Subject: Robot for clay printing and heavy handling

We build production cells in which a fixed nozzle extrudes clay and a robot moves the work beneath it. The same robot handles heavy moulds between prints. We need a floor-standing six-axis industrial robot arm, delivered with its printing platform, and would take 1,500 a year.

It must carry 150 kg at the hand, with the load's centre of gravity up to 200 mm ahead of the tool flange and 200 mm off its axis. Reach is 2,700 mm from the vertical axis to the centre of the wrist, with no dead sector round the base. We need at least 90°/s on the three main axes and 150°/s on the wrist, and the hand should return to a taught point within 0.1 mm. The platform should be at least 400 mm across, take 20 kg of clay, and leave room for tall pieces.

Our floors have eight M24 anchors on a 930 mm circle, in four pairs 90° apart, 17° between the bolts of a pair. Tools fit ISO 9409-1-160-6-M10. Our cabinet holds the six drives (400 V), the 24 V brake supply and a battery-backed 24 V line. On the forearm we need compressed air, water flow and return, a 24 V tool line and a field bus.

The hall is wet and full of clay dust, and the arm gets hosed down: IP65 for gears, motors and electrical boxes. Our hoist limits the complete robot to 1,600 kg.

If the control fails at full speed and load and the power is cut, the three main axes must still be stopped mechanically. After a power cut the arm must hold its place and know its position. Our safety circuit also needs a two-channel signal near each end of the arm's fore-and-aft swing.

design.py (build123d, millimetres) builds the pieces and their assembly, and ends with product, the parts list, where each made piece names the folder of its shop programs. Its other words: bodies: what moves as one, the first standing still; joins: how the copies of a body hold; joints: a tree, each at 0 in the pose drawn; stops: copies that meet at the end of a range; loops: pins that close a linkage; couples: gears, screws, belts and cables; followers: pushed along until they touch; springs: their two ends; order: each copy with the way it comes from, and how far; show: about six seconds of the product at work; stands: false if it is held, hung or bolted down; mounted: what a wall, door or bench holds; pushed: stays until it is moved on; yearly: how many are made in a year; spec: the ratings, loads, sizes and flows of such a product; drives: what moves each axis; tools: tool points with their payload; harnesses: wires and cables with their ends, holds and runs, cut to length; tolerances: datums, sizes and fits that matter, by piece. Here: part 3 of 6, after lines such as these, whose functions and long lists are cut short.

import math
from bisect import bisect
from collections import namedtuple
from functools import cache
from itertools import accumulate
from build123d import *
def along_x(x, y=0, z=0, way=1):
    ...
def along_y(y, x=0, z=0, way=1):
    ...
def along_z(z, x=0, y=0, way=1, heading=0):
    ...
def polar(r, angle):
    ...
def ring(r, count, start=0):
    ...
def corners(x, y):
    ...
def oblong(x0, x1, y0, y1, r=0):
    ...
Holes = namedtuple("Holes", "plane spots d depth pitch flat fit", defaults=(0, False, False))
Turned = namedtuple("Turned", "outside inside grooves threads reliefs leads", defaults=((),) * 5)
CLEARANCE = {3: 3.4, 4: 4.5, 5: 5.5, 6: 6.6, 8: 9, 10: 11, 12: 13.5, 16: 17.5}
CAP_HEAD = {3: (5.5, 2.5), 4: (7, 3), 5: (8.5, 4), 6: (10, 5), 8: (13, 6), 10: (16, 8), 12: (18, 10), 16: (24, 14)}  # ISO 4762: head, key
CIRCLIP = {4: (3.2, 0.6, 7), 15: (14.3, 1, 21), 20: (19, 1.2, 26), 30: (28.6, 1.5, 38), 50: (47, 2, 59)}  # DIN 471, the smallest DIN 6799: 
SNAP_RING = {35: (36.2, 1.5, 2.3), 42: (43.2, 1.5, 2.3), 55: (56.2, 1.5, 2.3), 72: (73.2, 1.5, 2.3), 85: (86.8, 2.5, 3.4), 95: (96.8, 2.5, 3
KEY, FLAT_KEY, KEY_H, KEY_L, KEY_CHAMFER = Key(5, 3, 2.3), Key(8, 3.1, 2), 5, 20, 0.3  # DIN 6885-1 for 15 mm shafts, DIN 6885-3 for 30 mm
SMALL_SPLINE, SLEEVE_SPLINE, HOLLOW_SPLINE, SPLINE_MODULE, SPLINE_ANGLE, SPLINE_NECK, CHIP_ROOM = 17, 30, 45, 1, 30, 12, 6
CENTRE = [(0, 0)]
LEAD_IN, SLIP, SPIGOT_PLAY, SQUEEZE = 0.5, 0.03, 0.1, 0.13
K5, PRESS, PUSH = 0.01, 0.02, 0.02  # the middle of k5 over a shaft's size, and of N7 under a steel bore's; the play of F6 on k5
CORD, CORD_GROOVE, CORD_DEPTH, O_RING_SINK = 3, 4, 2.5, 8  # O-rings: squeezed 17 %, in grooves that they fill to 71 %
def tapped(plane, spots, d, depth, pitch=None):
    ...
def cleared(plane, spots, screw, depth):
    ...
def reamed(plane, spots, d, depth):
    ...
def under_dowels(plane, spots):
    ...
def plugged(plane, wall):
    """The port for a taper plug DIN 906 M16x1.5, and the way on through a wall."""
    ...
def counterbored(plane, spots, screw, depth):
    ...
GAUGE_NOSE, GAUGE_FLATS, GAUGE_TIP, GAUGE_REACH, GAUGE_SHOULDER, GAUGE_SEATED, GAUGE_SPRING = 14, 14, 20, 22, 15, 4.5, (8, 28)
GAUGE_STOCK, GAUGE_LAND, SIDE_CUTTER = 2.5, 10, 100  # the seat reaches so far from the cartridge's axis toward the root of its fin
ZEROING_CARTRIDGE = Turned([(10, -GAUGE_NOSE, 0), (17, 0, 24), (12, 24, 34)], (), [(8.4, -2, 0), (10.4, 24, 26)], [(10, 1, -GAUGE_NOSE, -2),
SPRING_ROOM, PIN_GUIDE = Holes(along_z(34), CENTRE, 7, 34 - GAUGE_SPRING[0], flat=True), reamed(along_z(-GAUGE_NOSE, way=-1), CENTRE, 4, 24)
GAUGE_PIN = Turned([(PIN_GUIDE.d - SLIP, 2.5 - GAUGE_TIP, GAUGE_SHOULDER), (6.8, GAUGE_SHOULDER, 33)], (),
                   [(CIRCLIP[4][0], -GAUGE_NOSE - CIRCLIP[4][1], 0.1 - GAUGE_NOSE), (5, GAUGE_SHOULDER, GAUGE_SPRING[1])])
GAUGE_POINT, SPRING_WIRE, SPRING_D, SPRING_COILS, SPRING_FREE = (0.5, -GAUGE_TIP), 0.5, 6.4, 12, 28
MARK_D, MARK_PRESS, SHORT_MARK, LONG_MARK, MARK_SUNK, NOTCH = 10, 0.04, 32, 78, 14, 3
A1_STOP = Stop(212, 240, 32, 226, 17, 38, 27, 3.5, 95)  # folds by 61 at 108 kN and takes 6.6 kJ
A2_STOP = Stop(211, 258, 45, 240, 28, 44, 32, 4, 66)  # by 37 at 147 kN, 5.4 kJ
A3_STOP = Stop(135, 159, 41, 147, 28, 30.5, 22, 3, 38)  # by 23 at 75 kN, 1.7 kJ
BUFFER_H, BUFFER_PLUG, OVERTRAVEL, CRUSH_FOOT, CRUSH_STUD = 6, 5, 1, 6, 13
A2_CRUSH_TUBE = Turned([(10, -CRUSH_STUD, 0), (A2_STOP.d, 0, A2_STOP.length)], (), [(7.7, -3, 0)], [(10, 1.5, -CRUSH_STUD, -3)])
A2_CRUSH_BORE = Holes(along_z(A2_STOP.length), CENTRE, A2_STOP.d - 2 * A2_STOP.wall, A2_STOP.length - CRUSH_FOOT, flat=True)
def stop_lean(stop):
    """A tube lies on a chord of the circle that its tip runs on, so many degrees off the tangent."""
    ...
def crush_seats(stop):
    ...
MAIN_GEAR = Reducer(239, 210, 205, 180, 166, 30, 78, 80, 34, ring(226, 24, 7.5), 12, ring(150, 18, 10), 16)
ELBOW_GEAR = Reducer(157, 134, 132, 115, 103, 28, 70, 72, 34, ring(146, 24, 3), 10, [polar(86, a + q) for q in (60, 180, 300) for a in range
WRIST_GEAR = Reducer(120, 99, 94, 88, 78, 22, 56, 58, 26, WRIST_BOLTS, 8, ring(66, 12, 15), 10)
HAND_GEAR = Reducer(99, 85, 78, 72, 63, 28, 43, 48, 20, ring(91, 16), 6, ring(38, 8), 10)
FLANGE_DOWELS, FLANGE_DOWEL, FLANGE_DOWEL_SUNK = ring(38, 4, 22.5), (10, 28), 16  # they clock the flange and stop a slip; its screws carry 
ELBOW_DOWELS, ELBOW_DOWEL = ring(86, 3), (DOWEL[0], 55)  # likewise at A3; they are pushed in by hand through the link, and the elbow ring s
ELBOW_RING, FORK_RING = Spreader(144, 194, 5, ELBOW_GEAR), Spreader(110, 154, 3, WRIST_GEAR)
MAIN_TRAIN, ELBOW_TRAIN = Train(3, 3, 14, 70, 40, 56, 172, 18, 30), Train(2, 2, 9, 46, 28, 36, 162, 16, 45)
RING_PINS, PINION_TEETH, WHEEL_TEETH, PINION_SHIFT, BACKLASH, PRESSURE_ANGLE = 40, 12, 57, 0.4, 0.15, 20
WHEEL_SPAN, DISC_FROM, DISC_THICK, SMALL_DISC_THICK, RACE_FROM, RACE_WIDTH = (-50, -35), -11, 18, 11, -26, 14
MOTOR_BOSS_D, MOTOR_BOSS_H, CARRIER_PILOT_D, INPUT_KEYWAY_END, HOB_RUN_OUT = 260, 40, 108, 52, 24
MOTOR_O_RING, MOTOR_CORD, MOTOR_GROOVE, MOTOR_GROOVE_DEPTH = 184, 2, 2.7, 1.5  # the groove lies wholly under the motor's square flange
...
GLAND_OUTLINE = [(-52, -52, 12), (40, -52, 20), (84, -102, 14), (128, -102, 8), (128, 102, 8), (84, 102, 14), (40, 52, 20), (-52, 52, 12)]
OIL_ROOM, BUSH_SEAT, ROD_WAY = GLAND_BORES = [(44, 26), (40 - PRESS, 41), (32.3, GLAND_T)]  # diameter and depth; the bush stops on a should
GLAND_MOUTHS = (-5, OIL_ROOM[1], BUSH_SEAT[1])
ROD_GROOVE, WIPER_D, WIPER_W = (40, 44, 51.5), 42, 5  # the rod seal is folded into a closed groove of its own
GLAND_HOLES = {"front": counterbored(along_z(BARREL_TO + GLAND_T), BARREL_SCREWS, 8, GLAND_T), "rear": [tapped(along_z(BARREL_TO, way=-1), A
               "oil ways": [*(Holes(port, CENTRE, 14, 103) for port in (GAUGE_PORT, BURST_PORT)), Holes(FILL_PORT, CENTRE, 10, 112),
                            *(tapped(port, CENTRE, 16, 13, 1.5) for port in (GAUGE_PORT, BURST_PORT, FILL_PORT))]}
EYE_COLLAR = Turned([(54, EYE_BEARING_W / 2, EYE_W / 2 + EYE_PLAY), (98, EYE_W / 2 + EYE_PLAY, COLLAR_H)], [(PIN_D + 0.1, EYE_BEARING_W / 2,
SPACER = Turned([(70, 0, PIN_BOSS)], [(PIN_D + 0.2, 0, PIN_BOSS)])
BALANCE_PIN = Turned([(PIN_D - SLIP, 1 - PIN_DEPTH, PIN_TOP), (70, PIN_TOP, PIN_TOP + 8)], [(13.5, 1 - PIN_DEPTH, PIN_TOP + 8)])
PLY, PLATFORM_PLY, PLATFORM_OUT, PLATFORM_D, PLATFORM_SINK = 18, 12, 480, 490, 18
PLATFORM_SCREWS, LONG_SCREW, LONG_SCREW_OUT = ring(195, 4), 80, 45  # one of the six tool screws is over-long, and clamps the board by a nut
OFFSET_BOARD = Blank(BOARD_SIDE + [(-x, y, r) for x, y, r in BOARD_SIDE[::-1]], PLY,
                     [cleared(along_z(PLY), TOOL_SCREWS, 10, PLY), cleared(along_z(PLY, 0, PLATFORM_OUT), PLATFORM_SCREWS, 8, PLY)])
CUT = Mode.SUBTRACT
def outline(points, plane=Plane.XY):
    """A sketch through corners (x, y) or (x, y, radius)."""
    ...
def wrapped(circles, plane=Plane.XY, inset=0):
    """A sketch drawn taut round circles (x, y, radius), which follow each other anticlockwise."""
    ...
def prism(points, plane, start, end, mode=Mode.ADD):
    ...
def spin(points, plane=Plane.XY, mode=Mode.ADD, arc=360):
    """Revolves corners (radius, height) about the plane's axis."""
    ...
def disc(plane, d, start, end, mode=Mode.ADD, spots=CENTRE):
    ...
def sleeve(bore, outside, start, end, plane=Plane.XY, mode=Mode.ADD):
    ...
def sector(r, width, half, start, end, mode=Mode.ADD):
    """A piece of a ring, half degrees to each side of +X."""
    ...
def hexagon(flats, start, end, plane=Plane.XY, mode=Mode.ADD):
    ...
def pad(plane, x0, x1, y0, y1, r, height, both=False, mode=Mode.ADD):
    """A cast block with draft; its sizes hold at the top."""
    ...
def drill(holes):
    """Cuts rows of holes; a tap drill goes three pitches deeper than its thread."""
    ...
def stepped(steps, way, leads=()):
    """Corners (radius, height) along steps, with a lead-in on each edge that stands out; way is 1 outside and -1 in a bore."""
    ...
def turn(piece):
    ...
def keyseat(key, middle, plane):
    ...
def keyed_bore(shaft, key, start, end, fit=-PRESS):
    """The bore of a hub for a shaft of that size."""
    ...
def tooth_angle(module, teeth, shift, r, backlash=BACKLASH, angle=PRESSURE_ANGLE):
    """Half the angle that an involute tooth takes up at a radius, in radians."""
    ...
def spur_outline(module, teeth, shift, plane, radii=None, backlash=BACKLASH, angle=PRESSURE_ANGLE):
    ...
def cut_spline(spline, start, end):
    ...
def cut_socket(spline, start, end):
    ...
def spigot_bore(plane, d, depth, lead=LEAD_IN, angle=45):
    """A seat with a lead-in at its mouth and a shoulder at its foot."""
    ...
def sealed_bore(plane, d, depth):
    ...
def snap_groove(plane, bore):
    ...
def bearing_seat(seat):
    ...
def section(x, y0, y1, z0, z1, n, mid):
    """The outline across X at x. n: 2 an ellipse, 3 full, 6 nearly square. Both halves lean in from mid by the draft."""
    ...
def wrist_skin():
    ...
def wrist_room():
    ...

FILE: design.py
def make_wrist_body():
    with BuildPart() as wrist:
        add(wrist_skin())
        add(wrist_room(), mode=CUT)
        for seat, depth in ((along_x(A5_CROSS - INPUT_SEAT, way=-1), 28), *((along_y(-CARTRIDGE_SEAT, x, 0, -1), depth) for x, depth in CARTRIDGE_BORES)):
            disc(seat, CARRIER_PILOT_D + 1, 0, 14, CUT)
            sealed_bore(seat, CARTRIDGE_BORE, depth)
        disc(along_y(FORK_OUTSIDE), 156, -FORK_RECESS, 1, CUT)
        spigot_bore(along_y(FORK_OUTSIDE - FORK_RECESS), CARRIER_PILOT_D, 24)
        disc(WRIST_PLUG, 26, 0, 8, CUT)
        bearing_seat(STUB_BEARING)
        disc(STUB_BEARING.plane, STUB_BEARING.bearing[1] - 5, -STUB_WEB, 0, CUT)
        extrude(wrapped(GAUGE_POCKET, A5_GAUGE), amount=25, dir=(0, 1, 0), mode=CUT)
        for seat in ROLLER_SEATS:
            disc(seat, ROLLER_SEAT_D, 0, 3, CUT)
        drill(WRIST_HOLES)
    return wrist.part


@cache
def head_skin():
    with BuildPart() as skin:
        spin(HEAD_BARREL, along_y(0))
        spin(HEAD_NECK, along_x(0))
        pad(Plane.XY, -131, -85, -42, 22, 5, 24, both=True)
        pad(Plane.XY, -137, -100, 18, A5_SEAT + 2, 2, 11, both=True)  # lug for the A5 mark
        pad(Plane.XY, 126, A6_SEAT - 1, 90, 112, 2, 14, both=True)
        pad(Plane.XY, 128, 146, 105, 130, 4, 9, both=True)
        pad(Plane.XY, 126, A6_SEAT - 1, A6_GAUGE.origin.Y + 2, -90, 2, 12, both=True)
        pad(Plane.XY, 128, A6_GAUGE.origin.X + 12, A6_GAUGE.origin.Y - GAUGE_STOCK, A6_GAUGE.origin.Y + 13, 2, 13, both=True)
        pad(Plane.XY, 82, 144, -26, 26, 20, 101, both=True)  # pads that meet the A5 buffers
    return skin.part


@cache
def head_room():
    with BuildPart() as room:
        spin([(0, -110), (41, -110), (41, -36), (54, -36, 3), (58, -44, 3), (74, -44, 8), (92, -12, 30), (90, 36), (90, 120), (0, 120)], along_y(0))
        prism(oblong(HEAD_WEB - 6, 100, -100, 100), along_y(0), -44, 35, CUT)  # web for the pinion shaft's bearing
        spin([(0, 40), (15, 40), (15, HEAD_WEB + PINION_BEARING.mouth), (30, HEAD_WEB + PINION_BEARING.mouth), (30, 131), (74, 131), (74, A6_SEAT + 50), (0, A6_SEAT + 50)], along_x(0))
    return room.part


def make_swing_head():
    with BuildPart() as head:
        add(head_skin())
        add(head_room(), mode=CUT)
        disc(along_y(A5_SEAT), A5_FLANGE_ROOM, 0, 50, CUT)
        prism(oblong(-145, -110, -16, 16), along_y(A5_SEAT), 0, 6, CUT)
        disc(along_y(HEAD_SIDE), 182, -50, 0, CUT)
        sealed_bore(along_y(A5_SEAT), 2 * WRIST_GEAR.spigot, WRIST_GEAR.tail + 2)
        sealed_bore(along_x(A6_SEAT), 2 * HAND_GEAR.spigot, HAND_GEAR.tail + 2)
        for seat in (TRUNNION_BEARING, PINION_BEARING):
            bearing_seat(seat)
            disc(seat.plane, seat.bearing[1] - 6, -7, 0, CUT)
        prism(oblong(-GAUGE_LAND, 20, -20, 20), A6_GAUGE, 0, 8, CUT)
        drill(HEAD_HOLES)
    return head.part


@cache
def belt_cover_skin():
    with BuildPart() as skin:
        loft([wrapped(BELT_CASE, along_z(z), inset) for z, inset in BELT_COVER_ROWS])
    return skin.part


def make_belt_cover():
    with BuildPart() as cover:
        add(belt_cover_skin())
        loft([wrapped(BELT_CASE, along_z(z), inset) for z, inset in BELT_COVER_ROOM], ruled=True, mode=CUT)
        disc(Plane.XY, BELT_COVER_SPOT, BELT_COVER_LEDGE, 50, CUT, BELT_COVER_SCREWS)
        drill([cleared(along_z(BELT_COVER_LEDGE), BELT_COVER_SCREWS, 6, BELT_COVER_LEDGE)])
    return cover.part


# ================================================================ turned and milled pieces
def turned_piece(steps, holes=()):
    with BuildPart() as piece:
        turn(steps)
        if holes:
            drill(holes)
    return piece.part


def drive_shaft(shaft):
    with BuildPart() as piece:
        turn(shaft.steps)
        for key, d, middle in shaft.keys:
            extrude(keyseat(key, middle, along_x(d / 2 - key.sink)), amount=key.sink + 0.2, dir=(1, 0, 0), mode=CUT)
        for spline in shaft.splines:
            cut_spline(*spline)
        for socket in shaft.sockets:
            cut_socket(*socket)
        if shaft.holes:
            drill(shaft.holes)
    return piece.part


def make_a4_tube():
    return drive_shaft(A4_TUBE)


def make_a5_tube():
    return drive_shaft(A5_TUBE)


def make_a6_tube():
    return drive_shaft(A6_TUBE)

def make_a5_sleeve():
    return drive_shaft(A5_SLEEVE)


def make_a5_cross_shaft():
    return drive_shaft(A5_CROSS_SHAFT)


def make_a5_pivot_shaft():
    return drive_shaft(A5_PIVOT_SHAFT)


def make_a6_stub_shaft():
    return drive_shaft(A6_STUB)


def make_a6_cross_shaft():
    return drive_shaft(A6_CROSS_SHAFT)


def make_a6_sleeve():
    return drive_shaft(A6_SLEEVE)


def make_a6_pinion_shaft():
    return drive_shaft(A6_PINION_SHAFT)


def cartridge_holes(seat):
    return counterbored(along_z(seat + CARTRIDGE_FLANGE), CARTRIDGE_SCREWS, 6, CARTRIDGE_FLANGE)


def make_input_cartridge():
    return turned_piece(cartridge_steps(INPUT_SEAT, CARTRIDGE_FROM), cartridge_holes(INPUT_SEAT))


def make_side_cartridge():
    with BuildPart() as cartridge:
        turn(cartridge_steps(CARTRIDGE_SEAT, CARTRIDGE_NOSE))
        Box(CARTRIDGE_FLATS, 200, 400, mode=Mode.INTERSECT)
        drill(cartridge_holes(CARTRIDGE_SEAT))
    return cartridge.part


def input_gear(train):
    with BuildPart() as gear:
        steps = input_gear_steps(train)
        *shank, (neck, start, end), (tip, _, _) = steps.outside
        turn(Turned([*shank, (neck, start, end + 1)], reliefs=steps.reliefs, leads=steps.leads))
        extrude(spur_outline(train.module, PINION_TEETH, PINION_SHIFT, along_z(train.reach)), amount=train.width, dir=(0, 0, -1))
        spin([(tip / 2 - LEAD_IN - 1, 1), (tip / 2 + 1, -LEAD_IN - 1), (tip / 2 + 1, 1)], along_z(train.reach), CUT)
        spin([(0, steps.inside[0][1]), *stepped(steps.inside, -1)[:3], *((CLEARANCE[8] / 2, z) for z in steps.inside[1][1:]), (0, train.reach)], mode=CUT)
        prism(oblong(0, MAIN_MOTOR.key_top + 0.3, -MAIN_MOTOR.key_w / 2, MAIN_MOTOR.key_w / 2), Plane.XY, 15, INPUT_KEYWAY_END, CUT)
    return gear.part


def make_main_input_gear():
    return input_gear(MAIN_TRAIN)


def make_elbow_input_gear():
    return input_gear(ELBOW_TRAIN)


def make_tool_flange():
    with BuildPart() as flange:
        turn(TOOL_FLANGE)
        notch(A6_MARK, 7)
        drill(FLANGE_HOLES)
    return flange.part


def make_a5_cover():
    with BuildPart() as cover:
        spin(A5_COVER)
        drill(A5_COVER_HOLES)
    return cover.part


def make_hand_hole_cover():
    return turned_piece(HAND_HOLE_COVER, HAND_HOLE_COVER_HOLES)


def make_centring_bush():
    return turned_piece(CENTRING_BUSH, BUSH_HOLES)


def make_zeroing_cartridge():
    with BuildPart() as cartridge:
        turn(ZEROING_CARTRIDGE)
        hexagon(GAUGE_FLATS, -50, 50, mode=Mode.INTERSECT)
        drill([SPRING_ROOM, PIN_GUIDE])
    return cartridge.part


def make_gauge_pin():
    with BuildPart() as pin:
        spin([(0, -GAUGE_TIP), GAUGE_POINT, *stepped(GAUGE_PIN.outside, 1)[1:], (0, GAUGE_PIN.outside[-1][2])])
        for d, start, end in GAUGE_PIN.grooves:
            sleeve(d, 2 * d, start, end, mode=CUT)
    return pin.part


def make_gauge_spring():
    return plain_ring(SPRING_D - 2 * SPRING_WIRE, SPRING_D, 0, GAUGE_SPRING[1] - GAUGE_SPRING[0])


def notch(plane, half):
    """A vee of 90 degrees along the plane's X axis."""
    prism([(0, -NOTCH), (NOTCH + 1, 1), (-NOTCH - 1, 1)], Plane(plane.location * along_x(0).location), -half, half, CUT)


def mark_steps(length):
    return Turned([(MARK_D + MARK_PRESS, -length, 0)])


def zeroing_mark(length):
    with BuildPart() as mark:
        turn(mark_steps(length))
        notch(Plane.XY, MARK_D)
    return mark.part


def make_short_mark():
    return zeroing_mark(SHORT_MARK)


def make_long_mark():
    return zeroing_mark(LONG_MARK)


def motor_plate_outline():
    return Face(Plane.XZ * section(*ARM_ROWS[0]))


def motor_slot(spot, d):
    """The outer motors slide in their recesses to tighten the belts."""
    x, y = spot
    return wrapped([(x, y + math.copysign(1, y) * out, d / 2) for out in (-BELT_SLACK, BELT_ADJUST)], MOTOR_PLATE)


def make_motor_plate():
    with BuildPart() as plate:
        extrude(motor_plate_outline(), amount=MOTOR_PLATE_T, dir=(-1, 0, 0))
        for spot in MOTOR_SPOTS[:2]:
            for d, depth in ((WRIST_MOTOR.spigot, 4), (PULLEY_WAY_D, MOTOR_PLATE_T)):
                extrude(motor_slot(spot, d), amount=depth, dir=(1, 0, 0), mode=CUT)
        disc(MOTOR_PLATE, WRIST_MOTOR.spigot, -4, 0, CUT)
        bearing_seat(A5_BEARING)
        disc(MOTOR_PLATE, A5_BEARING.bearing[1] - 5, -MOTOR_PLATE_T, 0, CUT)
        drill(MOTOR_PLATE_HOLES)
    return plate.part


def arc_bar(width, half, skew, corner, plane=Plane.XY):
    """A sketch along the slider's track. Its ends cross the middle at half degrees to each side, and spread outward by the skew."""
    with BuildSketch() as bar:
        add(Rot(0, 0, 180) * Face(Wire.make_circle(TRAIL_R + width / 2), [Wire.make_circle(TRAIL_R - width / 2)]))
        end = [tuple(Vector(polar(TRAIL_R, half)) + polar(way * width, half + skew))[:2] for way in (-1, 1)]
        add(outline([*((x, -y) for x, y in end), (3 * TRAIL_R, 0), *end[::-1]]), mode=Mode.INTERSECT)
        fillet(bar.vertices(), corner)
    return plane * bar.sketch.face()


def track_slot(stock=0, corner=3.5):
    return arc_bar(SLOT_W - 2 * stock, TRAIL + SLIDER_HALF - math.degrees(stock / TRAIL_R), FOOT_SKEW, corner, along_z(TRACK_H))


def slider_foot():
    return arc_bar(SLIDER_W, SLIDER_HALF, FOOT_SKEW, 4)


def slider_head():
    return arc_bar(A1_STOP.outer - A1_STOP.inner, SLIDER_HALF, stop_lean(A1_STOP), 1, along_z(SLIDER_FOOT))


def stop_track_blank(stock=0):
    slot = track_slot(stock)
    with BuildPart() as track:
        sector(TRAIL_R, TRACK_W, TRACK_HALF, -stock, TRACK_H)
        extrude(slot, amount=TRACK_H - TRACK_FLOOR - stock, dir=(0, 0, -1), mode=CUT)
    return track.part


def make_stop_track():
    with BuildPart() as track:
        add(stop_track_blank())
        drill(TRACK_HOLES)
    return track.part


def make_stop_slider():
    with BuildPart() as slider:
        extrude(slider_foot(), amount=SLIDER_FOOT, dir=(0, 0, 1))
        extrude(slider_head(), amount=SLIDER_H - SLIDER_FOOT, dir=(0, 0, 1))
    return slider.part


def stop_block(stop, holes):
    with BuildPart() as block:
        sector((stop.inner + stop.outer) / 2, stop.outer - stop.inner, stop.tip, 0, stop.height)
        for seat in crush_seats(stop):
            split(bisect_by=seat, keep=Keep.BOTTOM)
        drill(holes)
    return block.part


def crush_tube(stop):
    return plain_ring(stop.d - 2 * stop.wall, stop.d, 0, stop.length)


def make_stop_dog():
    return stop_block(A1_STOP, DOG_HOLES)


def make_a2_stop_block():
    return stop_block(A2_STOP, A2_STOP_HOLES)


def make_a3_stop_block():
    return stop_block(A3_STOP, A3_STOP_HOLES)


def make_a1_crush_tube():
    return crush_tube(A1_STOP)


def make_a2_crush_tube():
    return turned_piece(A2_CRUSH_TUBE, [A2_CRUSH_BORE])


def make_a3_crush_tube():
    return crush_tube(A3_STOP)


def make_barrel():
    return turned_piece(BARREL, BARREL_HOLES)


def make_end_cap():
    return turned_piece(END_CAP, END_CAP_HOLES + VENT_HOLES)


def make_piston():
    return turned_piece(PISTON, PISTON_HOLES)


def make_piston_rod():
    return turned_piece(PISTON_ROD)


def make_balance_pin():
    return turned_piece(BALANCE_PIN)


def make_eye_collar():
    return turned_piece(EYE_COLLAR)


def make_pin_spacer():
    return turned_piece(SPACER)


def eye_forging(width):
    circles, draft = [(0, 0, EYE_R), (20, EYE_NECK - 4, 8), (-20, EYE_NECK - 4, 8)], math.tan(math.radians(FORGING_DRAFT))
    with BuildPart() as forging:
        loft([wrapped(circles, along_y(y, way=-1), abs(y) * draft) for y in (-width / 2, 0, width / 2)], ruled=True)
    return forging.part


def make_eye():
    with BuildPart() as eye:
        add(eye_forging(EYE_W))
        split(bisect_by=along_z(EYE_NECK), keep=Keep.BOTTOM)
        spigot_bore(along_y(-EYE_W / 2, way=-1), EYE_BORE - PRESS, EYE_W)
        for way in (1, -1):
            snap_groove(along_y(way * EYE_BEARING_W / 2, way=way), EYE_BORE)
        drill(EYE_HOLES)
    return eye.part


def make_gland_block():
    with BuildPart() as gland:
        prism(GLAND_OUTLINE, along_z(BARREL_TO), 0, GLAND_T)
        disc(along_z(BARREL_TO), BORE_D - SPIGOT_PLAY, -5, 0)
        for (d, end), mouth in zip(GLAND_BORES, GLAND_MOUTHS):
            spigot_bore(along_z(BARREL_TO + mouth, way=-1), d, end - mouth)
        disc(along_z(BARREL_TO), *ROD_GROOVE, CUT)
        spigot_bore(along_z(BARREL_TO + GLAND_T), WIPER_D, WIPER_W)
        drill(GLAND_HOLES)
    return gland.part


# ================================================================ profiles, sheet, plywood and the board
def cam_section(cams):
    wide, deep = CAM_GROOVE
    grooves = [p for at in cams.grooves for p in ((CAM_THICK, at - wide / 2), (CAM_THICK - deep, at - wide / 2), (CAM_THICK - deep, at + wide / 2), (CAM_THICK, at + wide / 2))]
    return [(0, 0), (CAM_THICK, 0), *grooves, (CAM_THICK, cams.width), (0, cams.width)]


def cam_arc(cams):
    return round(360 - math.degrees(cams.gap / cams.r))


def cam_holes(cams):
    return [cleared(p, CENTRE, 5, CAM_THICK) for p in cam_screws(cams, rise=CAM_THICK)]


def cam_ring(cams):
    with BuildPart() as hoop:
        spin([(cams.r + r, z) for r, z in cam_section(cams)], arc=cam_arc(cams))
        drill(cam_holes(cams))
    return hoop.part


def make_a1_cam_ring():
    return cam_ring(A1_CAMS)


def make_a2_cam_ring():
    return cam_ring(A2_CAMS)


def make_a3_cam_ring():
    return cam_ring(A3_CAMS)


def drum_half(screws):
    top, (out, up) = DRUM_R - DRUM_SLOPE * (DRUM_TOP - DRUM_FOOT), polar(DRUM_SHEET, DRUM_LEAN)
    with BuildPart() as drum:
        spin([(DRUM_R, DRUM_FOOT), (DRUM_R + out, DRUM_FOOT + up), (top + out, DRUM_TOP + up), (top, DRUM_TOP)], arc=DRUM_SPAN)
        drill([Holes(p, CENTRE, DRUM_HOLE, 5) for p in screws])
    return drum.part


def make_drum_half():
    return drum_half(DRUM_SCREWS[0])


def make_mirrored_drum_half():
    return drum_half(DRUM_SCREWS[1])


def make_cable_guide():
    with BuildPart() as guide:
        spin(oblong(GUIDE_R, GUIDE_R + DRUM_SHEET, GUIDE_FOOT, GUIDE_TOP), arc=GUIDE_SPAN)
        drill([Holes(p, CENTRE, DRUM_HOLE, 5) for p in GUIDE_SCREWS])
    return guide.part


def box_hollow():
    """The inside of the extruded box, with a boss for each of its own screws and one in each corner for the lid's."""
    x, y, own = BOX_W / 2 - BOX_WALL, BOX_H / 2 - BOX_WALL, BOX_SCREWS[0][0]
    corner = [(x, y - 12), (x - 12, y - 12), (x - 12, y), (own + 8, y), (own + 8, y - 12), (own - 8, y - 12), (own - 8, y)]
    return [(i * u, j * v) for i, j in corners(1, 1) for u, v in corner[::i * j]]


def connector_box(window, holes):
    with BuildPart() as box:
        prism(BOX_OUTLINE, Plane.XY, 0, BOX_DEPTH)
        prism(box_hollow(), Plane.XY, 0, BOX_DEPTH, CUT)
        for d, spots in BOX_CHANNELS:
            disc(Plane.XY, d, 0, BOX_DEPTH, CUT, spots)
        if window:
            prism(window, BOX_SIDE, -BOX_WALL, 0, CUT)
        drill(holes + BOX_TOP_HOLES)
    return box.part


def make_motor_box():
    return connector_box(X30_WINDOW, MOTOR_BOX_HOLES)


def make_data_box():
    return connector_box(None, DATA_BOX_HOLES)


def flat_piece(blank):
    with BuildPart() as plate:
        prism(blank.outline, Plane.XY, 0, blank.thick)
        drill(blank.holes)
    return plate.part


def spreader(sizes):
    with BuildPart() as plate:
        sleeve(sizes.bore, sizes.outside, 0, sizes.thick)
        drill([cleared(along_z(sizes.thick), sizes.gear.out_bolts, sizes.gear.out_screw, sizes.thick)])
    return plate.part


def make_elbow_ring():
    return spreader(ELBOW_RING)


def make_fork_ring():
    return spreader(FORK_RING)


def make_box_lid():
    return flat_piece(BOX_LID)


def make_outrigger():
    return flat_piece(OUTRIGGER)


def make_elbow_bracket():
    return flat_piece(ELBOW_BRACKET)


def make_dress_plate():
    return flat_piece(DRESS_PLATE)


def make_offset_board():
    return flat_piece(OFFSET_BOARD)


def make_resolver_board():
    return flat_piece(RESOLVER_BOARD)


def make_switch_bracket():
    t, back = SWITCH_SHEET, SWITCH_BACK
    with BuildPart() as bracket:
        prism([(SWITCH_TOE, 0), (SWITCH_TOE, t), (back + t, t, t), (back + t, SWITCH_RISE), (back, SWITCH_RISE), (back, 0, 2 * t)], along_x(0), *SWITCH_SPAN)
        drill([cleared(along_z(t), SWITCH_SEAT_SCREWS, 8, t), cleared(along_y(back, way=-1), SWITCH_SCREWS, 6, t)])
    return bracket.part


def make_platform():
    with BuildPart() as platform:
        disc(Plane.XY, PLATFORM_D, -PLATFORM_PLY, 0)
        with Locations(*PLATFORM_SCREWS):
            CounterSinkHole(CLEARANCE[8] / 2, PLATFORM_SINK / 2, counter_sink_angle=90)
    return platform.part


# ================================================================ bought: cycloidal reducers
def plain_ring(bore, outside, start, end):
    with BuildPart() as piece:
        sleeve(bore, outside, start, end)
    return piece.part


def crank_radius(train):
    return train.module * (PINION_TEETH + WHEEL_TEETH) / 2


def disc_thickness(train):
    return DISC_THICK if train else SMALL_DISC_THICK


def discs_end(train):
    return DISC_FROM + 2 * disc_thickness(train) + 2


def reducer_case(gear, train=None):
    spigot = gear.spigot - SPIGOT_PLAY / 2
    with BuildPart() as case:
        spin([(gear.pins, -gear.tail), (spigot - 1, -gear.tail), (spigot, 1 - gear.tail), (spigot, 0), (gear.flange, 0), (gear.flange, gear.thick - 1), (gear.flange - 1, gear.thick),
              (gear.barrel, gear.thick), (gear.barrel, gear.top - 1), (gear.barrel - 1, gear.top), (gear.pins, gear.top)])
        sleeve(groove_d(gear), 2 * gear.spigot, -CORD_GROOVE / 2, CORD_GROOVE / 2, along_z(-O_RING_SINK), CUT)
        if train:
            disc(Plane.XY, train.pin_d, DISC_FROM, discs_end(train) - 1, spots=ring(gear.pins, RING_PINS))
        disc(Plane.XY, CLEARANCE[gear.screw], 0, gear.thick, CUT, gear.bolts)
        if gear is MAIN_GEAR:
            drill([under_dowels(along_z(gear.thick, heading=A2_STOP_AT), A2_STOP_DOWELS)])
        if gear is ELBOW_GEAR:
            drill([reamed(along_z(gear.thick, heading=A3_STOP_AT), A3_STOP_DOWEL, PULL_DOWEL[0], PULL_DOWEL_SUNK + 1)])
    return case.part


def carrier_holes(gear):
    face = along_z(gear.face)
    holes = [tapped(face, gear.out_bolts, gear.out_screw, 2 * gear.out_screw)]
    if gear is MAIN_GEAR:
        holes += [tapped(face.offset(MOTOR_BOSS_H), ring(MAIN_MOTOR.circle / 2, 4, 45), 12, 26), *plugged(OIL_FILLER, 95)]
    if gear is ELBOW_GEAR:
        holes.append(reamed(face, ELBOW_DOWELS, ELBOW_DOWEL[0], math.ceil(ELBOW_DOWEL_SUNK)))
    if gear is WRIST_GEAR:
        holes.append(tapped(face.offset(-5), A5_COVER_SCREWS, 8, 16))
    if gear is HAND_GEAR:
        holes.append(reamed(face, FLANGE_DOWELS, FLANGE_DOWEL[0], FLANGE_DOWEL_SUNK + 1))
    return holes

def two_stage_carrier(gear, train):
    cranks = crank_radius(train)
    with BuildPart() as carrier:
        disc(Plane.XY, 2 * gear.hub, -gear.tail, DISC_FROM - 0.2)
        disc(Plane.XY, train.cam_d - 2 * train.throw - 1, DISC_FROM - 1, discs_end(train), spots=ring(cranks, 3, 60))
        disc(Plane.XY, 2 * gear.hub, discs_end(train) - 0.8, gear.face)
        disc(Plane.XY, train.journal_d + 0.06, -gear.tail, 43, CUT, ring(cranks, 3))
        if gear is MAIN_GEAR:
            disc(along_z(gear.face), MOTOR_BOSS_D - SPIGOT_PLAY, 0, MOTOR_BOSS_H)
            spigot_bore(along_z(gear.face + MOTOR_BOSS_H), MAIN_MOTOR.spigot, 5)
            sleeve(MOTOR_O_RING, MOTOR_O_RING + 2 * MOTOR_GROOVE, -MOTOR_GROOVE_DEPTH, 0, along_z(gear.face + MOTOR_BOSS_H), CUT)
        else:
            disc(along_z(gear.face), 120 - SPIGOT_PLAY, 0, 5)
        disc(Plane.XY, train.bore_d, -gear.tail, 130 if gear is MAIN_GEAR else 0, CUT)
        drill(carrier_holes(gear))
    return carrier.part


def cycloid_disc(gear, train):
    """One lobe fewer than the ring has pins; three holes for the cranks and three for the carrier's posts."""
    lobes, points = RING_PINS - 1, []
    for k in range(lobes * 16):
        t = 2 * math.pi * k / (lobes * 16)
        pin, swing = complex(math.cos(t), math.sin(t)) * gear.pins, complex(math.cos(RING_PINS * t), math.sin(RING_PINS * t)) * train.throw
        normal = pin - RING_PINS * swing
        p = pin - swing - (train.pin_d / 2 + 0.15) * normal / abs(normal)
        points.append((p.real, p.imag))
    flanks = [Edge.make_three_point_arc(points[k], points[k + 1], points[(k + 2) % len(points)]) for k in range(0, len(points), 2)]
    with BuildPart() as wheel:
        extrude(Face(Wire(flanks)), amount=DISC_THICK, dir=(0, 0, 1))
        disc(Plane.XY, train.cam_d + 0.06, 0, DISC_THICK, CUT, CENTRE + ring(crank_radius(train), 6))
    return wheel.part


def crankshaft(train):
    with BuildPart() as crank:
        extrude(spur_outline(train.module, WHEEL_TEETH, -PINION_SHIFT, along_z(WHEEL_SPAN[0])), amount=WHEEL_SPAN[1] - WHEEL_SPAN[0], dir=(0, 0, 1))
        disc(Plane.XY, train.journal_d, WHEEL_SPAN[1], 42)
        for way, start in ((1, DISC_FROM), (-1, DISC_FROM + DISC_THICK + 1)):
            disc(Plane.XY, train.cam_d, start, start + DISC_THICK, spots=[(way * train.throw, 0)])
    return crank.part


def core_lift(gear):
    """In a reducer with a short tail, the discs and races lie so much further forward."""
    return -gear.tail - RACE_FROM


def small_carrier(gear, hollow=False):
    lift = core_lift(gear)
    with BuildPart() as carrier:
        disc(Plane.XY, 2 * gear.hub, -gear.tail, lift + DISC_FROM - 0.2)
        disc(along_z(lift), 18, DISC_FROM - 1, discs_end(None), spots=ring(gear.hub - 12, 12, 15))
        disc(Plane.XY, 2 * gear.hub, lift + discs_end(None) - 0.8, gear.face)
        disc(Plane.XY, 48.06, -gear.tail, gear.face if hollow else lift + 25, CUT)
        if gear is WRIST_GEAR:
            spigot_bore(along_z(gear.face), CARRIER_PILOT_D, 5)
        drill([cleared(along_z(gear.face), gear.out_bolts, gear.out_screw, gear.face + gear.tail)] if hollow else carrier_holes(gear))
    return carrier.part


def small_disc(gear):
    with BuildPart() as wheel:
        sleeve(60.1, 2 * gear.pins - 1, 0, SMALL_DISC_THICK)
        disc(Plane.XY, 19, 0, SMALL_DISC_THICK, CUT, ring(gear.hub - 12, 12, 15))
    return wheel.part


def eccentric_shaft(hollow=False):
    tail = -WRIST_GEAR.tail
    with BuildPart() as shaft:
        disc(Plane.XY, 48, tail - 4 * hollow, 24)
        disc(Plane.XY, 60, DISC_FROM, discs_end(None) - 1)
        if hollow:
            disc(Plane.XY, spline_blank(HOLLOW_SPLINE), -60, tail)
            cut_spline(HOLLOW_SPLINE, -60, tail - 5)
            disc(Plane.XY, 35, -60, 24, CUT)
        else:
            spigot_bore(along_z(tail, way=-1), spline_bore(SMALL_SPLINE), 23.2)
            cut_socket(SMALL_SPLINE, tail, tail + 23.2)
    return shaft.part


def race(gear, outer):
    """A ring of the angular-contact main bearing; the outer one is drawn with its balls."""
    between = 2 * gear.hub + 0.7 * (gear.pins - gear.hub)
    return plain_ring(between + 0.06, 2 * gear.pins, 0, RACE_WIDTH) if outer else plain_ring(2 * gear.hub, between, 0, RACE_WIDTH)


def lip_seal(shaft, outside, width=7):
    """Lip and rim are drawn as they stand free."""
    r, rim, k = (shaft - SQUEEZE * min(outside - shaft, 15)) / 2, (outside + 0.3) / 2, min(width / 7, 1)
    with BuildPart() as seal:
        spin([(r, 1.5 * k), (r + 2 * k, 0.5 * k), (r + 2.5 * k, width - 2 * k), (rim - 1.5 * k, width - 2 * k), (rim - 1.5 * k, 0), (rim, 0), (rim, width), (r + k, width), (r, 2.5 * k)])
    return seal.part


# ================================================================ bought: servomotors, face on z = 0, shaft along +z
def motor_housing(m):
    half, notch, room = m.side / 2 - 3, m.circle / math.sqrt(8) - m.hole - 2, m.side * 0.39
    quarter = [(half, notch - 12), (half - 10, notch), (notch + 6, notch), (notch, notch + 6), (notch, half - 10), (notch - 12, half)]
    with BuildPart() as housing:
        prism(oblong(-m.side / 2, m.side / 2, -m.side / 2, m.side / 2, m.side / 8), Plane.XY, -MOTOR_FLANGE, 0)
        prism([(i * u, j * v) for i, j in corners(1, 1) for u, v in quarter[::i * j]], Plane.XY, -m.body, -MOTOR_FLANGE)
        disc(Plane.XY, m.spigot - SPIGOT_PLAY, 0, 3.5)
        disc(Plane.XY, 2 * room, -m.body, -22, CUT)
        disc(Plane.XY, m.bearing[1], -22, -4, CUT)
        disc(Plane.XY, m.bearing[0] + 1, -4, 4, CUT)
        disc(Plane.XY, m.hole, -MOTOR_FLANGE, 0, CUT, ring(m.circle / 2, 4, 45))
    return housing.part


def motor_cap(m):
    """The rear end shield and cover, with the angled sockets for power and resolver."""
    rim = m.cap / 2 / math.cos(math.pi / 8)
    with BuildPart() as cap:
        loft([outline(ring(r, 8, 22.5), along_z(z)) for r, z in ((rim, -m.body), (rim, 18 - m.length), (rim - 9, 8 - m.length))], ruled=True)
        disc(Plane.XY, 40, -m.length, 8 - m.length)
        for x, y, z, thread in m.sockets:
            mouth, half = Plane((x, y, z), z_dir=m.out), SOCKET_FLANGE[thread] / 2
            knee = mouth.offset(-28).origin
            prism(oblong(-half, half, -half, half, 4), along_x(0, knee.Y, knee.Z), m.cap / 2 + 12 - half, x + half)
            disc(mouth, 2 * half - 2, -28, 0)
        disc(Plane.XY, m.bearing[1], -m.body - 16, -m.body, CUT)
        disc(Plane.XY, m.cap - 22, 14 - m.length, -m.body - 16, CUT)
    return cap.part


def motor_stator(m):
    back, bore = m.side * 0.39, m.side * 0.24
    with BuildPart() as stator:
        spin([(bore, -40), (bore + 3, -40), (bore + 3, -25, 5), (back - 5, -25, 5), (back - 5, -40), (back, -40), (back, 20 - m.body), (back - 5, 20 - m.body),
              (back - 5, 5 - m.body, 5), (bore + 3, 5 - m.body, 5), (bore + 3, 20 - m.body), (bore, 20 - m.body)])
    return stator.part


def rotor_holes(m):
    return [tapped(along_z(m.shaft_l), CENTRE, m.end_screw, 20)]


def motor_rotor(m):
    with BuildPart() as rotor:
        if m.key_w:
            disc(Plane.XY, m.shaft_d, 0, m.shaft_l)
            prism(oblong(0, m.key_top, -m.key_w / 2, m.key_w / 2), Plane.XY, 20, m.shaft_l - 8)
        else:
            turn(Turned([(m.shaft_d, 0, MOTOR_SHOULDER), (spline_blank(SMALL_SPLINE), MOTOR_SHOULDER, m.shaft_l)]))
            cut_spline(SMALL_SPLINE, MOTOR_SHOULDER, m.shaft_l)
        disc(Plane.XY, m.bearing[0], 17 - m.length, 5)
        disc(Plane.XY, m.bearing[0] + 6, -m.body - 1, -5 - m.bearing[2])
        disc(Plane.XY, m.side * 0.48 - 2, 20 - m.body, -40)
        drill(rotor_holes(m))
    return rotor.part


def motor_brake(m):
    with BuildPart() as brake:
        sleeve(m.bearing[0] + 16, m.cap - 26, -m.body - 40, -m.body - 16)
        sleeve(m.bearing[0] + 1, m.cap - 40, -m.body - 48, -m.body - 40)
    return brake.part


def motor_resolver(m):
    return plain_ring(m.bearing[0] + 1, m.bearing[0] + 32, 14 - m.length, 30 - m.length)


# ================================================================ bought: bearings, bevel gears, belts and pulleys
def inner_ring(bore, outside, width):
    return plain_ring(bore, bore + 0.32 * (outside - bore), 0, width)


def outer_ring(bore, outside, width):
    return plain_ring(bore + 0.32 * (outside - bore) + 0.06, outside, 0, width)


def spherical_ring(outer):
    """A ring of an eye's bearing; the inner one is drawn with its rollers and seals."""
    with BuildPart() as piece:
        sleeve(PIN_D, EYE_BORE, -EYE_BEARING_W / 2, EYE_BEARING_W / 2)
        Sphere(EYE_BORE / 2 - 4 + SLIP * outer, mode=CUT if outer else Mode.INTERSECT)
    return piece.part


def taper_cone(bore, outside, width):
    """Its back face lies on z = 0; it is drawn with its rollers."""
    r = outside / 2
    with BuildPart() as cone:
        spin([(bore / 2, 0), (r - 6, 0), (r - 6, 2.5), (r - 2, width - CUP_W), (r - 5, width - 1), (r - 8.5, width), (bore / 2, width)])
    return cone.part


def taper_cup(bore, outside, width):
    r = outside / 2
    with BuildPart() as cup:
        spin([(r - 2 + SLIP, width - CUP_W), (r, width - CUP_W), (r, width), (r - 5.25 + SLIP, width)])
    return cup.part


def bevel_gap(share, hand):
    """A mitre gear's tooth gap at a share of the cone distance; the apex lies at the origin, and the gap's outer end about +X."""
    cone, teeth = BEVEL_MODULE * BEVEL_TEETH / math.sqrt(2), BEVEL_TEETH * math.sqrt(2)
    radii = [cone + rise * BEVEL_MODULE for rise in (-1.1, -0.85, 0, 1.05)]
    root, *flank = [polar(share * r, math.degrees(math.pi / teeth - tooth_angle(BEVEL_MODULE, teeth, 0, r))) for r in radii]
    other_root, *other = [(x, -y) for x, y in (root, *flank)]
    lines = ((flank[0], root), (root, other_root), (other_root, other[0]), (other[2], flank[2]))
    gap = Face(Wire([Edge.make_three_point_arc(*flank), Edge.make_three_point_arc(*other), *(Edge.make_line(*line) for line in lines)]))
    back_cone = Plane((0, 0, share * cone * math.sqrt(2)), x_dir=(1, 0, -1), z_dir=(1, 0, 1))
    return Rot(0, 0, hand * math.degrees(math.sqrt(2) * math.tan(math.radians(BEVEL_SPIRAL)) * math.log(share))) * (back_cone * gap)


def bevel_gear(shaft, key, hub, hand, fit=-PRESS):
    """Hand: 1 right, -1 left. On +X a right-hand gear has a tooth and a left-hand one a gap."""
    with BuildPart() as cutter:
        loft([bevel_gap(share, hand) for share in BEVEL_SECTIONS])
    with BuildPart() as gear:
        spin([(0, BEVEL_WEB), *BEVEL_BLANK, (hub / 2, BEVEL_BLANK[-1][1]), (hub / 2, BEVEL_BACK), (0, BEVEL_BACK)])
        with PolarLocations(0, BEVEL_TEETH, 180 / BEVEL_TEETH * (hand > 0)):
            add(cutter.part, mode=CUT)
        keyed_bore(shaft + K5, key, BEVEL_WEB, BEVEL_BACK, fit)
    return gear.part


def pitch_radius(teeth):
    return teeth * BELT_PITCH / (2 * math.pi)


def puller_holes(teeth):
    return [tapped(along_z(PULLEY_L), ring(round(pitch_radius(teeth)) - PULLER_INSET, 2, 90), 5, 12)]


def belt_legs(wheels):
    """From a tooth on the first wheel's -X, for each wheel in turn: the length of belt before it, its centre and radius, the direction at which the belt comes on, and its wrap."""
    circles = [(Vector(x, y), pitch_radius(teeth)) for x, y, teeth in wheels]
    legs, start, come = [], 0, math.pi
    for (a, p), (b, q) in zip(circles, circles[1:] + circles[:1]):
        wrap = (math.atan2((b - a).Y, (b - a).X) - math.acos((p - q) / (b - a).length) - come) % math.tau
        legs.append((start, a, p, come, wrap))
        start, come = start + p * wrap + math.sqrt((b - a).length ** 2 - (p - q) ** 2), come + wrap
    return legs + [(start, *circles[0], come, 3 * math.pi - come)]


def belt_length(wheels):
    start, _, r, _, wrap = belt_legs(wheels)[-1]
    return round((start + r * wrap) / BELT_PITCH) * BELT_PITCH


def in_mesh(wheels, k):
    """So many pitches past +X, that wheel has a groove for a tooth of the belt."""
    start, _, r, come, _ = belt_legs(wheels)[k]
    return (r * come - start) / BELT_PITCH % 1


def toothed_outline(inside, teeth, play=0):
    """A sketch within a closed row of belt teeth; inside gives the point so far along the pitch line and so deep under it."""
    (foot, land), (flank, knee), (_, tip) = BELT_TOOTH
    form = [(-foot - play, land), (-flank - play, knee), (0, tip + play), (flank + play, knee), (foot + play, land)]
    rows = [[inside(k * BELT_PITCH + u, depth) for u, depth in form] for k in range(teeth)]
    edges = []
    for (a, b, c, d, e), following in zip(rows, rows[1:] + rows[:1]):
        edges += [Edge.make_line(a, b), Edge.make_three_point_arc(b, c, d), Edge.make_line(d, e), Edge.make_line(e, following[0])]
    return Face(Wire(edges))


def pulley_teeth(teeth, start, end, clocked=0):
    """A groove lies so many pitches past +X."""
    r = pitch_radius(teeth)
    rim = toothed_outline(lambda s, depth: polar(r - depth, math.degrees((s + clocked * BELT_PITCH) / r)), teeth, GROOVE_PLAY)
    extrude(Pos(0, 0, start) * rim, amount=end - start, dir=(0, 0, 1))


def timing_pulley(teeth, shaft, key, recess=0, boss=0, flange=PULLEY_FLANGE, hub=PULLEY_HUB, fit=-PRESS, clocked=0):
    """A recess takes the next circlip or washer; a boss reaches back to the bearing's inner ring."""
    with BuildPart() as pulley:
        pulley_teeth(teeth, flange, PULLEY_L - flange, clocked)
        for start in (0, PULLEY_L - flange) if flange else ():
            disc(Plane.XY, round(2 * pitch_radius(teeth)) + 4, start, start + flange)
        if teeth != ARM_PULLEY:
            drill(puller_holes(teeth))
        if recess:
            disc(Plane.XY, recess, hub, PULLEY_L, CUT)
        if boss:
            disc(Plane.XY, round(shaft) + 12, 1 - boss, 0)
            disc(Plane.XY, round(shaft) + 6, -boss, 0)
        keyed_bore(shaft, key, -boss, hub if recess else PULLEY_L, fit)
    return pulley.part


def make_motor_pulley():
    """Its coned end leads the belt on."""
    m, (start, end), r = WRIST_MOTOR, MOTOR_PULLEY_SPAN, pitch_radius(ARM_PULLEY)
    with BuildPart() as pulley:
        pulley_teeth(ARM_PULLEY, start, end)
        disc(Plane.XY, 38, 8, start)
        spin([(r - PULLEY_LEAD, end), (r, end - PULLEY_LEAD), (r, end)], mode=CUT)
        disc(Plane.XY, 70, MOTOR_PULLEY_WEB, end, CUT)
        sleeve(38, 70, start, MOTOR_PULLEY_WEB - 12, mode=CUT)
        spigot_bore(along_z(8, way=-1), m.shaft_d + SLIP, MOTOR_SHOULDER - 8)
        disc(Plane.XY, spline_bore(SMALL_SPLINE), MOTOR_SHOULDER, m.shaft_l + 0.5, CUT)
        cut_socket(SMALL_SPLINE, MOTOR_SHOULDER, m.shaft_l + 0.5)
        drill([cleared(along_z(MOTOR_PULLEY_WEB), CENTRE, m.end_screw, 6)])
    return pulley.part


def roller_hub(foot, grip):
    top = foot + ROLLER_W + 4
    with BuildPart() as hub:
        disc(Plane.XY, ROLLER_FOOT_D, 0, foot)
        disc(Plane.XY, ROLLER_BORE, foot, foot + ROLLER_W, spots=[(0, -ROLLER_THROW)])
        hexagon(19, foot + ROLLER_W, top)
        disc(Plane.XY, CLEARANCE[6], 0, top, CUT)
        disc(Plane.XY, 11, grip, top, CUT)
    return hub.part


def make_tension_roller():
    with BuildPart() as roller:
        pulley_teeth(ROLLER_TEETH, 0, ROLLER_W)
        disc(Plane.XY, ROLLER_BORE + 2 * SLIP, 0, ROLLER_W, CUT)
    return roller.part


def toothed_belt(wheels):
    legs, length = belt_legs(wheels), belt_length(wheels)

    def inside(s, depth):
        start, centre, r, come, wrap = [leg for leg in legs if leg[0] <= s % length][-1]
        wound = min(s % length - start, r * wrap)
        angle = math.degrees(come + wound / r)
        return centre + polar(r - depth, angle) + polar(s % length - start - wound, angle + 90)

    with BuildPart() as belt:
        extrude(wrapped([(x, y, pitch_radius(teeth) + BELT_BACK) for x, y, teeth in wheels]), amount=BELT_W / 2, both=True)
        extrude(toothed_outline(inside, length // BELT_PITCH), amount=BELT_W, both=True, mode=CUT)
    return belt.part


# ================================================================ bought: fasteners
@cache
def cap_screw(d, length):
    head, key = CAP_HEAD[d]
    with BuildPart() as screw:
        spin([(0, -length), (d / 2 - 0.6, -length), (d / 2, 0.6 - length), (d / 2, 0), (head / 2, 0), (head / 2, 0.9 * d), (0.44 * head, d), (0, d)])
        hexagon(key, 0.45 * d, d, mode=CUT)
    return screw.part


@cache
def button_screw(d, length):
    head = {5: 9.5, 6: 10.5}[d] / 2
    with BuildPart() as screw:
        spin([(0, -length), (d / 2, -length), (d / 2, 0), (head, 0), (head, 0.1 * d), (0.8 * head, 0.3 * d), (0.4 * head, 0.55 * d), (0, 0.55 * d)])
        hexagon(d - 2, 0.15 * d, d, mode=CUT)
    return screw.part


def countersunk_screw(length):
    with BuildPart() as screw:
        spin([(0, -length), (4, -length), (4, -4.95), (8.95, 0), (0, 0)])
        hexagon(5, -3, 0, mode=CUT)
    return screw.part


def make_end_washer():
    outside, thick = END_WASHER
    with BuildPart() as washer:
        spin([(4.5, -thick), (outside / 2, -thick), (outside / 2, -1), (outside / 2 - 1, 0), (8.95, 0), (4.5, -4.45)])
    return washer.part


def hexagon_nut(d, flats, height):
    with BuildPart() as nut:
        hexagon(flats, 0, height)
        disc(Plane.XY, d, 0, height, CUT)
    return nut.part


def make_long_tool_screw():
    with BuildPart() as screw:
        hexagon(16, 0, 6.4)
        disc(Plane.XY, 10, -LONG_SCREW, 0)
    return screw.part


def make_platform_nut():
    with BuildPart() as nut:
        hexagon(13, 0, 6.8)
        spin([(0, 6.8), (6.1, 6.8), (5.2, 9.2), (0, 9.2)])
        disc(Plane.XY, 8, 0, 10, CUT)
    return nut.part


def make_floor_anchor():
    with BuildPart() as anchor:
        disc(Plane.XY, 24, 1 - FOOT_POCKET, 0)
        disc(Plane.XY, 44, 0, 4)
        hexagon(36, 4, 21)
        spin([(0, 21), (12, 21), (12, 26), (10, 28), (0, 28)])
    return anchor.part


def make_standoff():
    with BuildPart() as post:
        hexagon(5.5, 0, BOARD_STANDOFF)
        disc(Plane.XY, 3, -6, 0)
        disc(Plane.XY, 3, 2, BOARD_STANDOFF, CUT)
    return post.part


def parallel_key(size):
    with BuildPart() as key:
        with BuildSketch():
            SlotOverall(KEY_L, size.width)
        extrude(amount=KEY_H)
        chamfer(key.faces().sort_by(Axis.Z)[0].edges() + key.faces().sort_by(Axis.Z)[-1].edges(), KEY_CHAMFER)
    return key.part


def dowel(d, length, fit=K5):
    """ISO 8734, drawn in the middle of m6; one that goes in by hand, at the foot of h6."""
    return turned_piece(Turned([(d + fit, 0, length)]))


def make_pull_dowel():
    d, length = PULL_DOWEL
    return turned_piece(Turned([(d + K5, 0, length)]), [tapped(along_z(length), CENTRE, 6, 12)])


def circlip(d):
    groove, thick, outside = CIRCLIP[d]
    with BuildPart() as clip:
        spin(oblong(groove / 2, outside / 2, 0, thick), along_z(0, heading=190), arc=340)
    return clip.part


def snap_ring(bore):
    groove, thick, width = SNAP_RING[bore]
    with BuildPart() as clip:
        spin(oblong(groove / 2 - width, groove / 2, 0, thick), arc=340)
    return clip.part


def make_gauge_clip():
    groove, thick, outside = CIRCLIP[4]
    with BuildPart() as clip:
        sleeve(groove, outside, 0, thick)
        prism(oblong(0, outside, -1.35, 1.35), Plane.XY, 0, thick, CUT)
    return clip.part


def make_blanking_cap():
    r = (CAP_D + 0.3) / 2
    with BuildPart() as cap:
        spin([(0, 0), (r, 0, 0.5), (r, -CAP_H), (r - 2, -CAP_H), (r - 2, -2), (0, -2)])
    return cap.part


def plug_buffer(stop):
    """It is pushed into the mouth of a crush tube."""
    r = stop.d / 2 - stop.wall + 0.2
    with BuildPart() as plug:
        spin([(0, -BUFFER_PLUG), (r - 1, -BUFFER_PLUG), (r, 1 - BUFFER_PLUG), (r, 0), (stop.d / 2, 0), (stop.d / 2, BUFFER_H, 1.5), (0, BUFFER_H)])
    return plug.part


def make_oil_plug():
    with BuildPart() as plug:
        spin([(0, -10), (7.1, -10), (8, -9.1), (8, -0.9), (7.1, 0), (0, 0)])
        hexagon(8, -5, 0, mode=CUT)
    return plug.part


def buffer(d, height, stud, reach):
    with BuildPart() as stop:
        spin([(0, -reach), (stud / 2, -reach), (stud / 2, 0), (d / 2, 0), (d / 2, height, d / 10), (0, height)])
    return stop.part


# ================================================================ bought: hydraulics, dress pack and sockets
def make_accumulator():
    with BuildPart() as vessel:
        spin([(5, -12), (11, -12), (11, 14), (76, 16, 62), (76, 172, 62), (12, 174), (12, 195), (0, 195), (0, 166), (68, 164, 56), (68, 24, 56), (5, 22)])
        hexagon(36, 0, 15)
        disc(Plane.XY, 10, -12, 22, CUT)
    return vessel.part


def make_pressure_gauge():
    with BuildPart() as gauge:
        spin([(0, -10), (8, -10), (8, 12), (25, 12, 4), (25, 38), (22, 38), (22, 36), (0, 36)])
        hexagon(19, 0, 10)
    return gauge.part


def make_charging_valve():
    with BuildPart() as valve:
        spin([(0, -10), (8, -10), (8, 11), (10, 11), (10, 26, 2), (0, 26)])
        hexagon(22, 0, 8)
    return valve.part


def make_bursting_plug():
    """Its cap turns the jet aside."""
    with BuildPart() as plug:
        spin([(0, -10), (8, -10), (8, 8), (9, 8), (9, 16, 2), (0, 16)])
        hexagon(22, 0, 8)
        for span in ((-10, 4), (4.5, 13)):
            disc(Plane.XY, 8, *span, CUT)
        disc(along_x(0, 0, 11), 4, -10, 10, CUT)
    return plug.part


def make_breather():
    with BuildPart() as breather:
        spin([(0, -7), (5, -7), (5, 8, 2), (0, 8)])
        hexagon(13, 0, 4)
        disc(Plane.XY, 5, -7, 6, CUT)
    return breather.part


def o_ring(bore, cord=CORD):
    with BuildPart() as seal:
        Torus((bore + cord) / 2, cord / 2)
    return seal.part


def groove_d(gear):
    return round(2 * (gear.spigot - CORD_DEPTH))


def clamp_height(d):
    return CLAMP_FOOT + CLAMP_GAP + d / 2


def conduit_clamp(d):
    axis = along_x(0, 0, clamp_height(d))
    with BuildPart() as clamp:
        prism(oblong(-42, 42, -16, 16, 6), Plane.XY, 0, CLAMP_FOOT)
        prism([(-16, CLAMP_FOOT), (16, CLAMP_FOOT), (d / 2 + 5, clamp_height(d)), (-d / 2 - 5, clamp_height(d))], along_x(0), -14, 14)
        spin([(0, -19), (d / 2 + 8, -19, 3), (d / 2 + 8, 19, 3), (0, 19)], axis)
        disc(axis, d, -20, 20, CUT)
        disc(Plane.XY, CLEARANCE[8], 0, CLAMP_FOOT, CUT, CLAMP_SCREWS)
    return clamp.part


def make_cable_clip():
    axis = along_x(0, CLIP_REACH, CLIP_BORE / 2 + CLIP_BAND)
    with BuildPart() as clip:
        prism(oblong(-12, 12, -13, CLIP_REACH + 4), Plane.XY, 0, CLIP_BAND)
        disc(axis, CLIP_BORE + 3 * CLIP_BAND, -12, 12)
        disc(axis, CLIP_BORE + 0.2, -12, 12, CUT)
        disc(Plane.XY, CLEARANCE[12], 0, CLIP_BAND, CUT)
    return clip.part


def make_hose_union():
    """Through the base's rear wall: a coupling outside, a hose tail inside."""
    with BuildPart() as union:
        spin([(2.5, -44), (8, -44), (8, -28), (10, -28), (10, 34), (5, 34), (5, -38)])
        hexagon(27, 0, 10)
        disc(Plane.XY, 10, 0, 10, CUT)
    return union.part


def swivel_elbow(d):
    """Screws into the dress plate; its mouth points along +X."""
    with BuildPart() as elbow:
        disc(Plane.XY, 20, -ELBOW_TAIL, 0)
        hexagon(30, 0, 9)
        spin([(0, 9), (d / 2 + 1, 9), (d / 2 + 1, ELBOW_RISE + d / 2 + 2, 6), (0, ELBOW_RISE + d / 2 + 2)])
        disc(along_x(0, 0, ELBOW_RISE), d, 0, ELBOW_REACH)
        spin([(0, -ELBOW_TAIL), (2.5, -ELBOW_TAIL), (5, 6 - ELBOW_TAIL), (5, ELBOW_RISE + 5), (0, ELBOW_RISE + 5)], mode=CUT)
        disc(along_x(0, 0, ELBOW_RISE), 5, 0, ELBOW_REACH, CUT)
    return elbow.part


def emc_gland(bore):
    with BuildPart() as gland:
        disc(Plane.XY, EMC_THREAD, -EMC_THREAD_L, 0)
        hexagon(EMC_FLATS, 0, EMC_HEAD, along_z(0, heading=30))
        spin([(0, -EMC_THREAD_L), (bore / 2 + 3, -EMC_THREAD_L), (bore / 2, -5), (bore / 2, 5), (bore / 2 + 5, EMC_HEAD), (0, EMC_HEAD)], mode=CUT)
    return gland.part


def make_panel_socket():
    with BuildPart() as socket:
        spin([(0, -SOCKET_TAIL), (10, -SOCKET_TAIL), (10, 0), (11.5, 0), (11.5, 24), (9.5, 24), (9.5, 10), (0, 10)])
        hexagon(27, 0, 6)
    return socket.part


def make_bulkhead_coupling():
    """An M23 end on each side of its M25 thread."""
    with BuildPart() as coupling:
        spin([(0, -COUPLING_TAIL), (11.5, -COUPLING_TAIL), (11.5, -SOCKET_TAIL), (12.5, -SOCKET_TAIL), (12.5, 0), (11.5, 0), (11.5, 24), (9.5, 24), (9.5, 10), (0, 10)])
        sleeve(16, 19, -COUPLING_TAIL, 14 - COUPLING_TAIL, mode=CUT)
        hexagon(30, 0, 6)
    return coupling.part


def make_motor_socket():
    with BuildPart() as socket:
        prism(oblong(-70, 70, -22, 22, 4), Plane.XY, 0, 4)
        prism(oblong(-60, 60, -21, 21, 5), Plane.XY, 4, 29)
        prism(oblong(-55.5, 55.5, -17, 17, 5), Plane.XY, -14, 0)
        prism(oblong(-55.5, 55.5, -17, 17, 3), Plane.XY, 14, 29, CUT)
        disc(Plane.XY, CLEARANCE[4], 0, 4, CUT, X30_SCREWS)
    return socket.part


def make_cam_switch():
    with BuildPart() as switch:
        prism(oblong(-24, 24, PLUNGER_OUT, 90, 5), along_y(SWITCH_BACK, way=-1), 0, 100)
        disc(Plane.XY, PLUNGER_D + 0.1, 0, PLUNGER_L + PLUNGER_TRAVEL, CUT, PLUNGERS)
        disc(CAM_SWITCH_SOCKET, 15, -12, 0)
        drill(CAM_SWITCH_HOLES)
    return switch.part


def make_switch_plunger():
    with BuildPart() as plunger:
        spin([(0, 0), (PLUNGER_D / 2, 0, 2.5), (PLUNGER_D / 2, PLUNGER_L), (0, PLUNGER_L)])
    return plunger.part


def make_trip_dog():
    """It is set anywhere in its groove."""
    rim, (wide, deep) = A2_CAMS.r + CAM_THICK, CAM_GROOVE
    side = [(rim - deep - 2, TRIP_HALF), (rim, TRIP_HALF), (rim + TRIP_RISE, TRIP_FLAT)]
    with BuildPart() as dog:
        prism([polar(r, a) for r, a in side] + [polar(r, -a) for r, a in side[::-1]], Plane.XY, -wide / 2, wide / 2)
        disc(Plane.XY, 2 * (rim - deep), -wide, wide, CUT)
    return dog.part
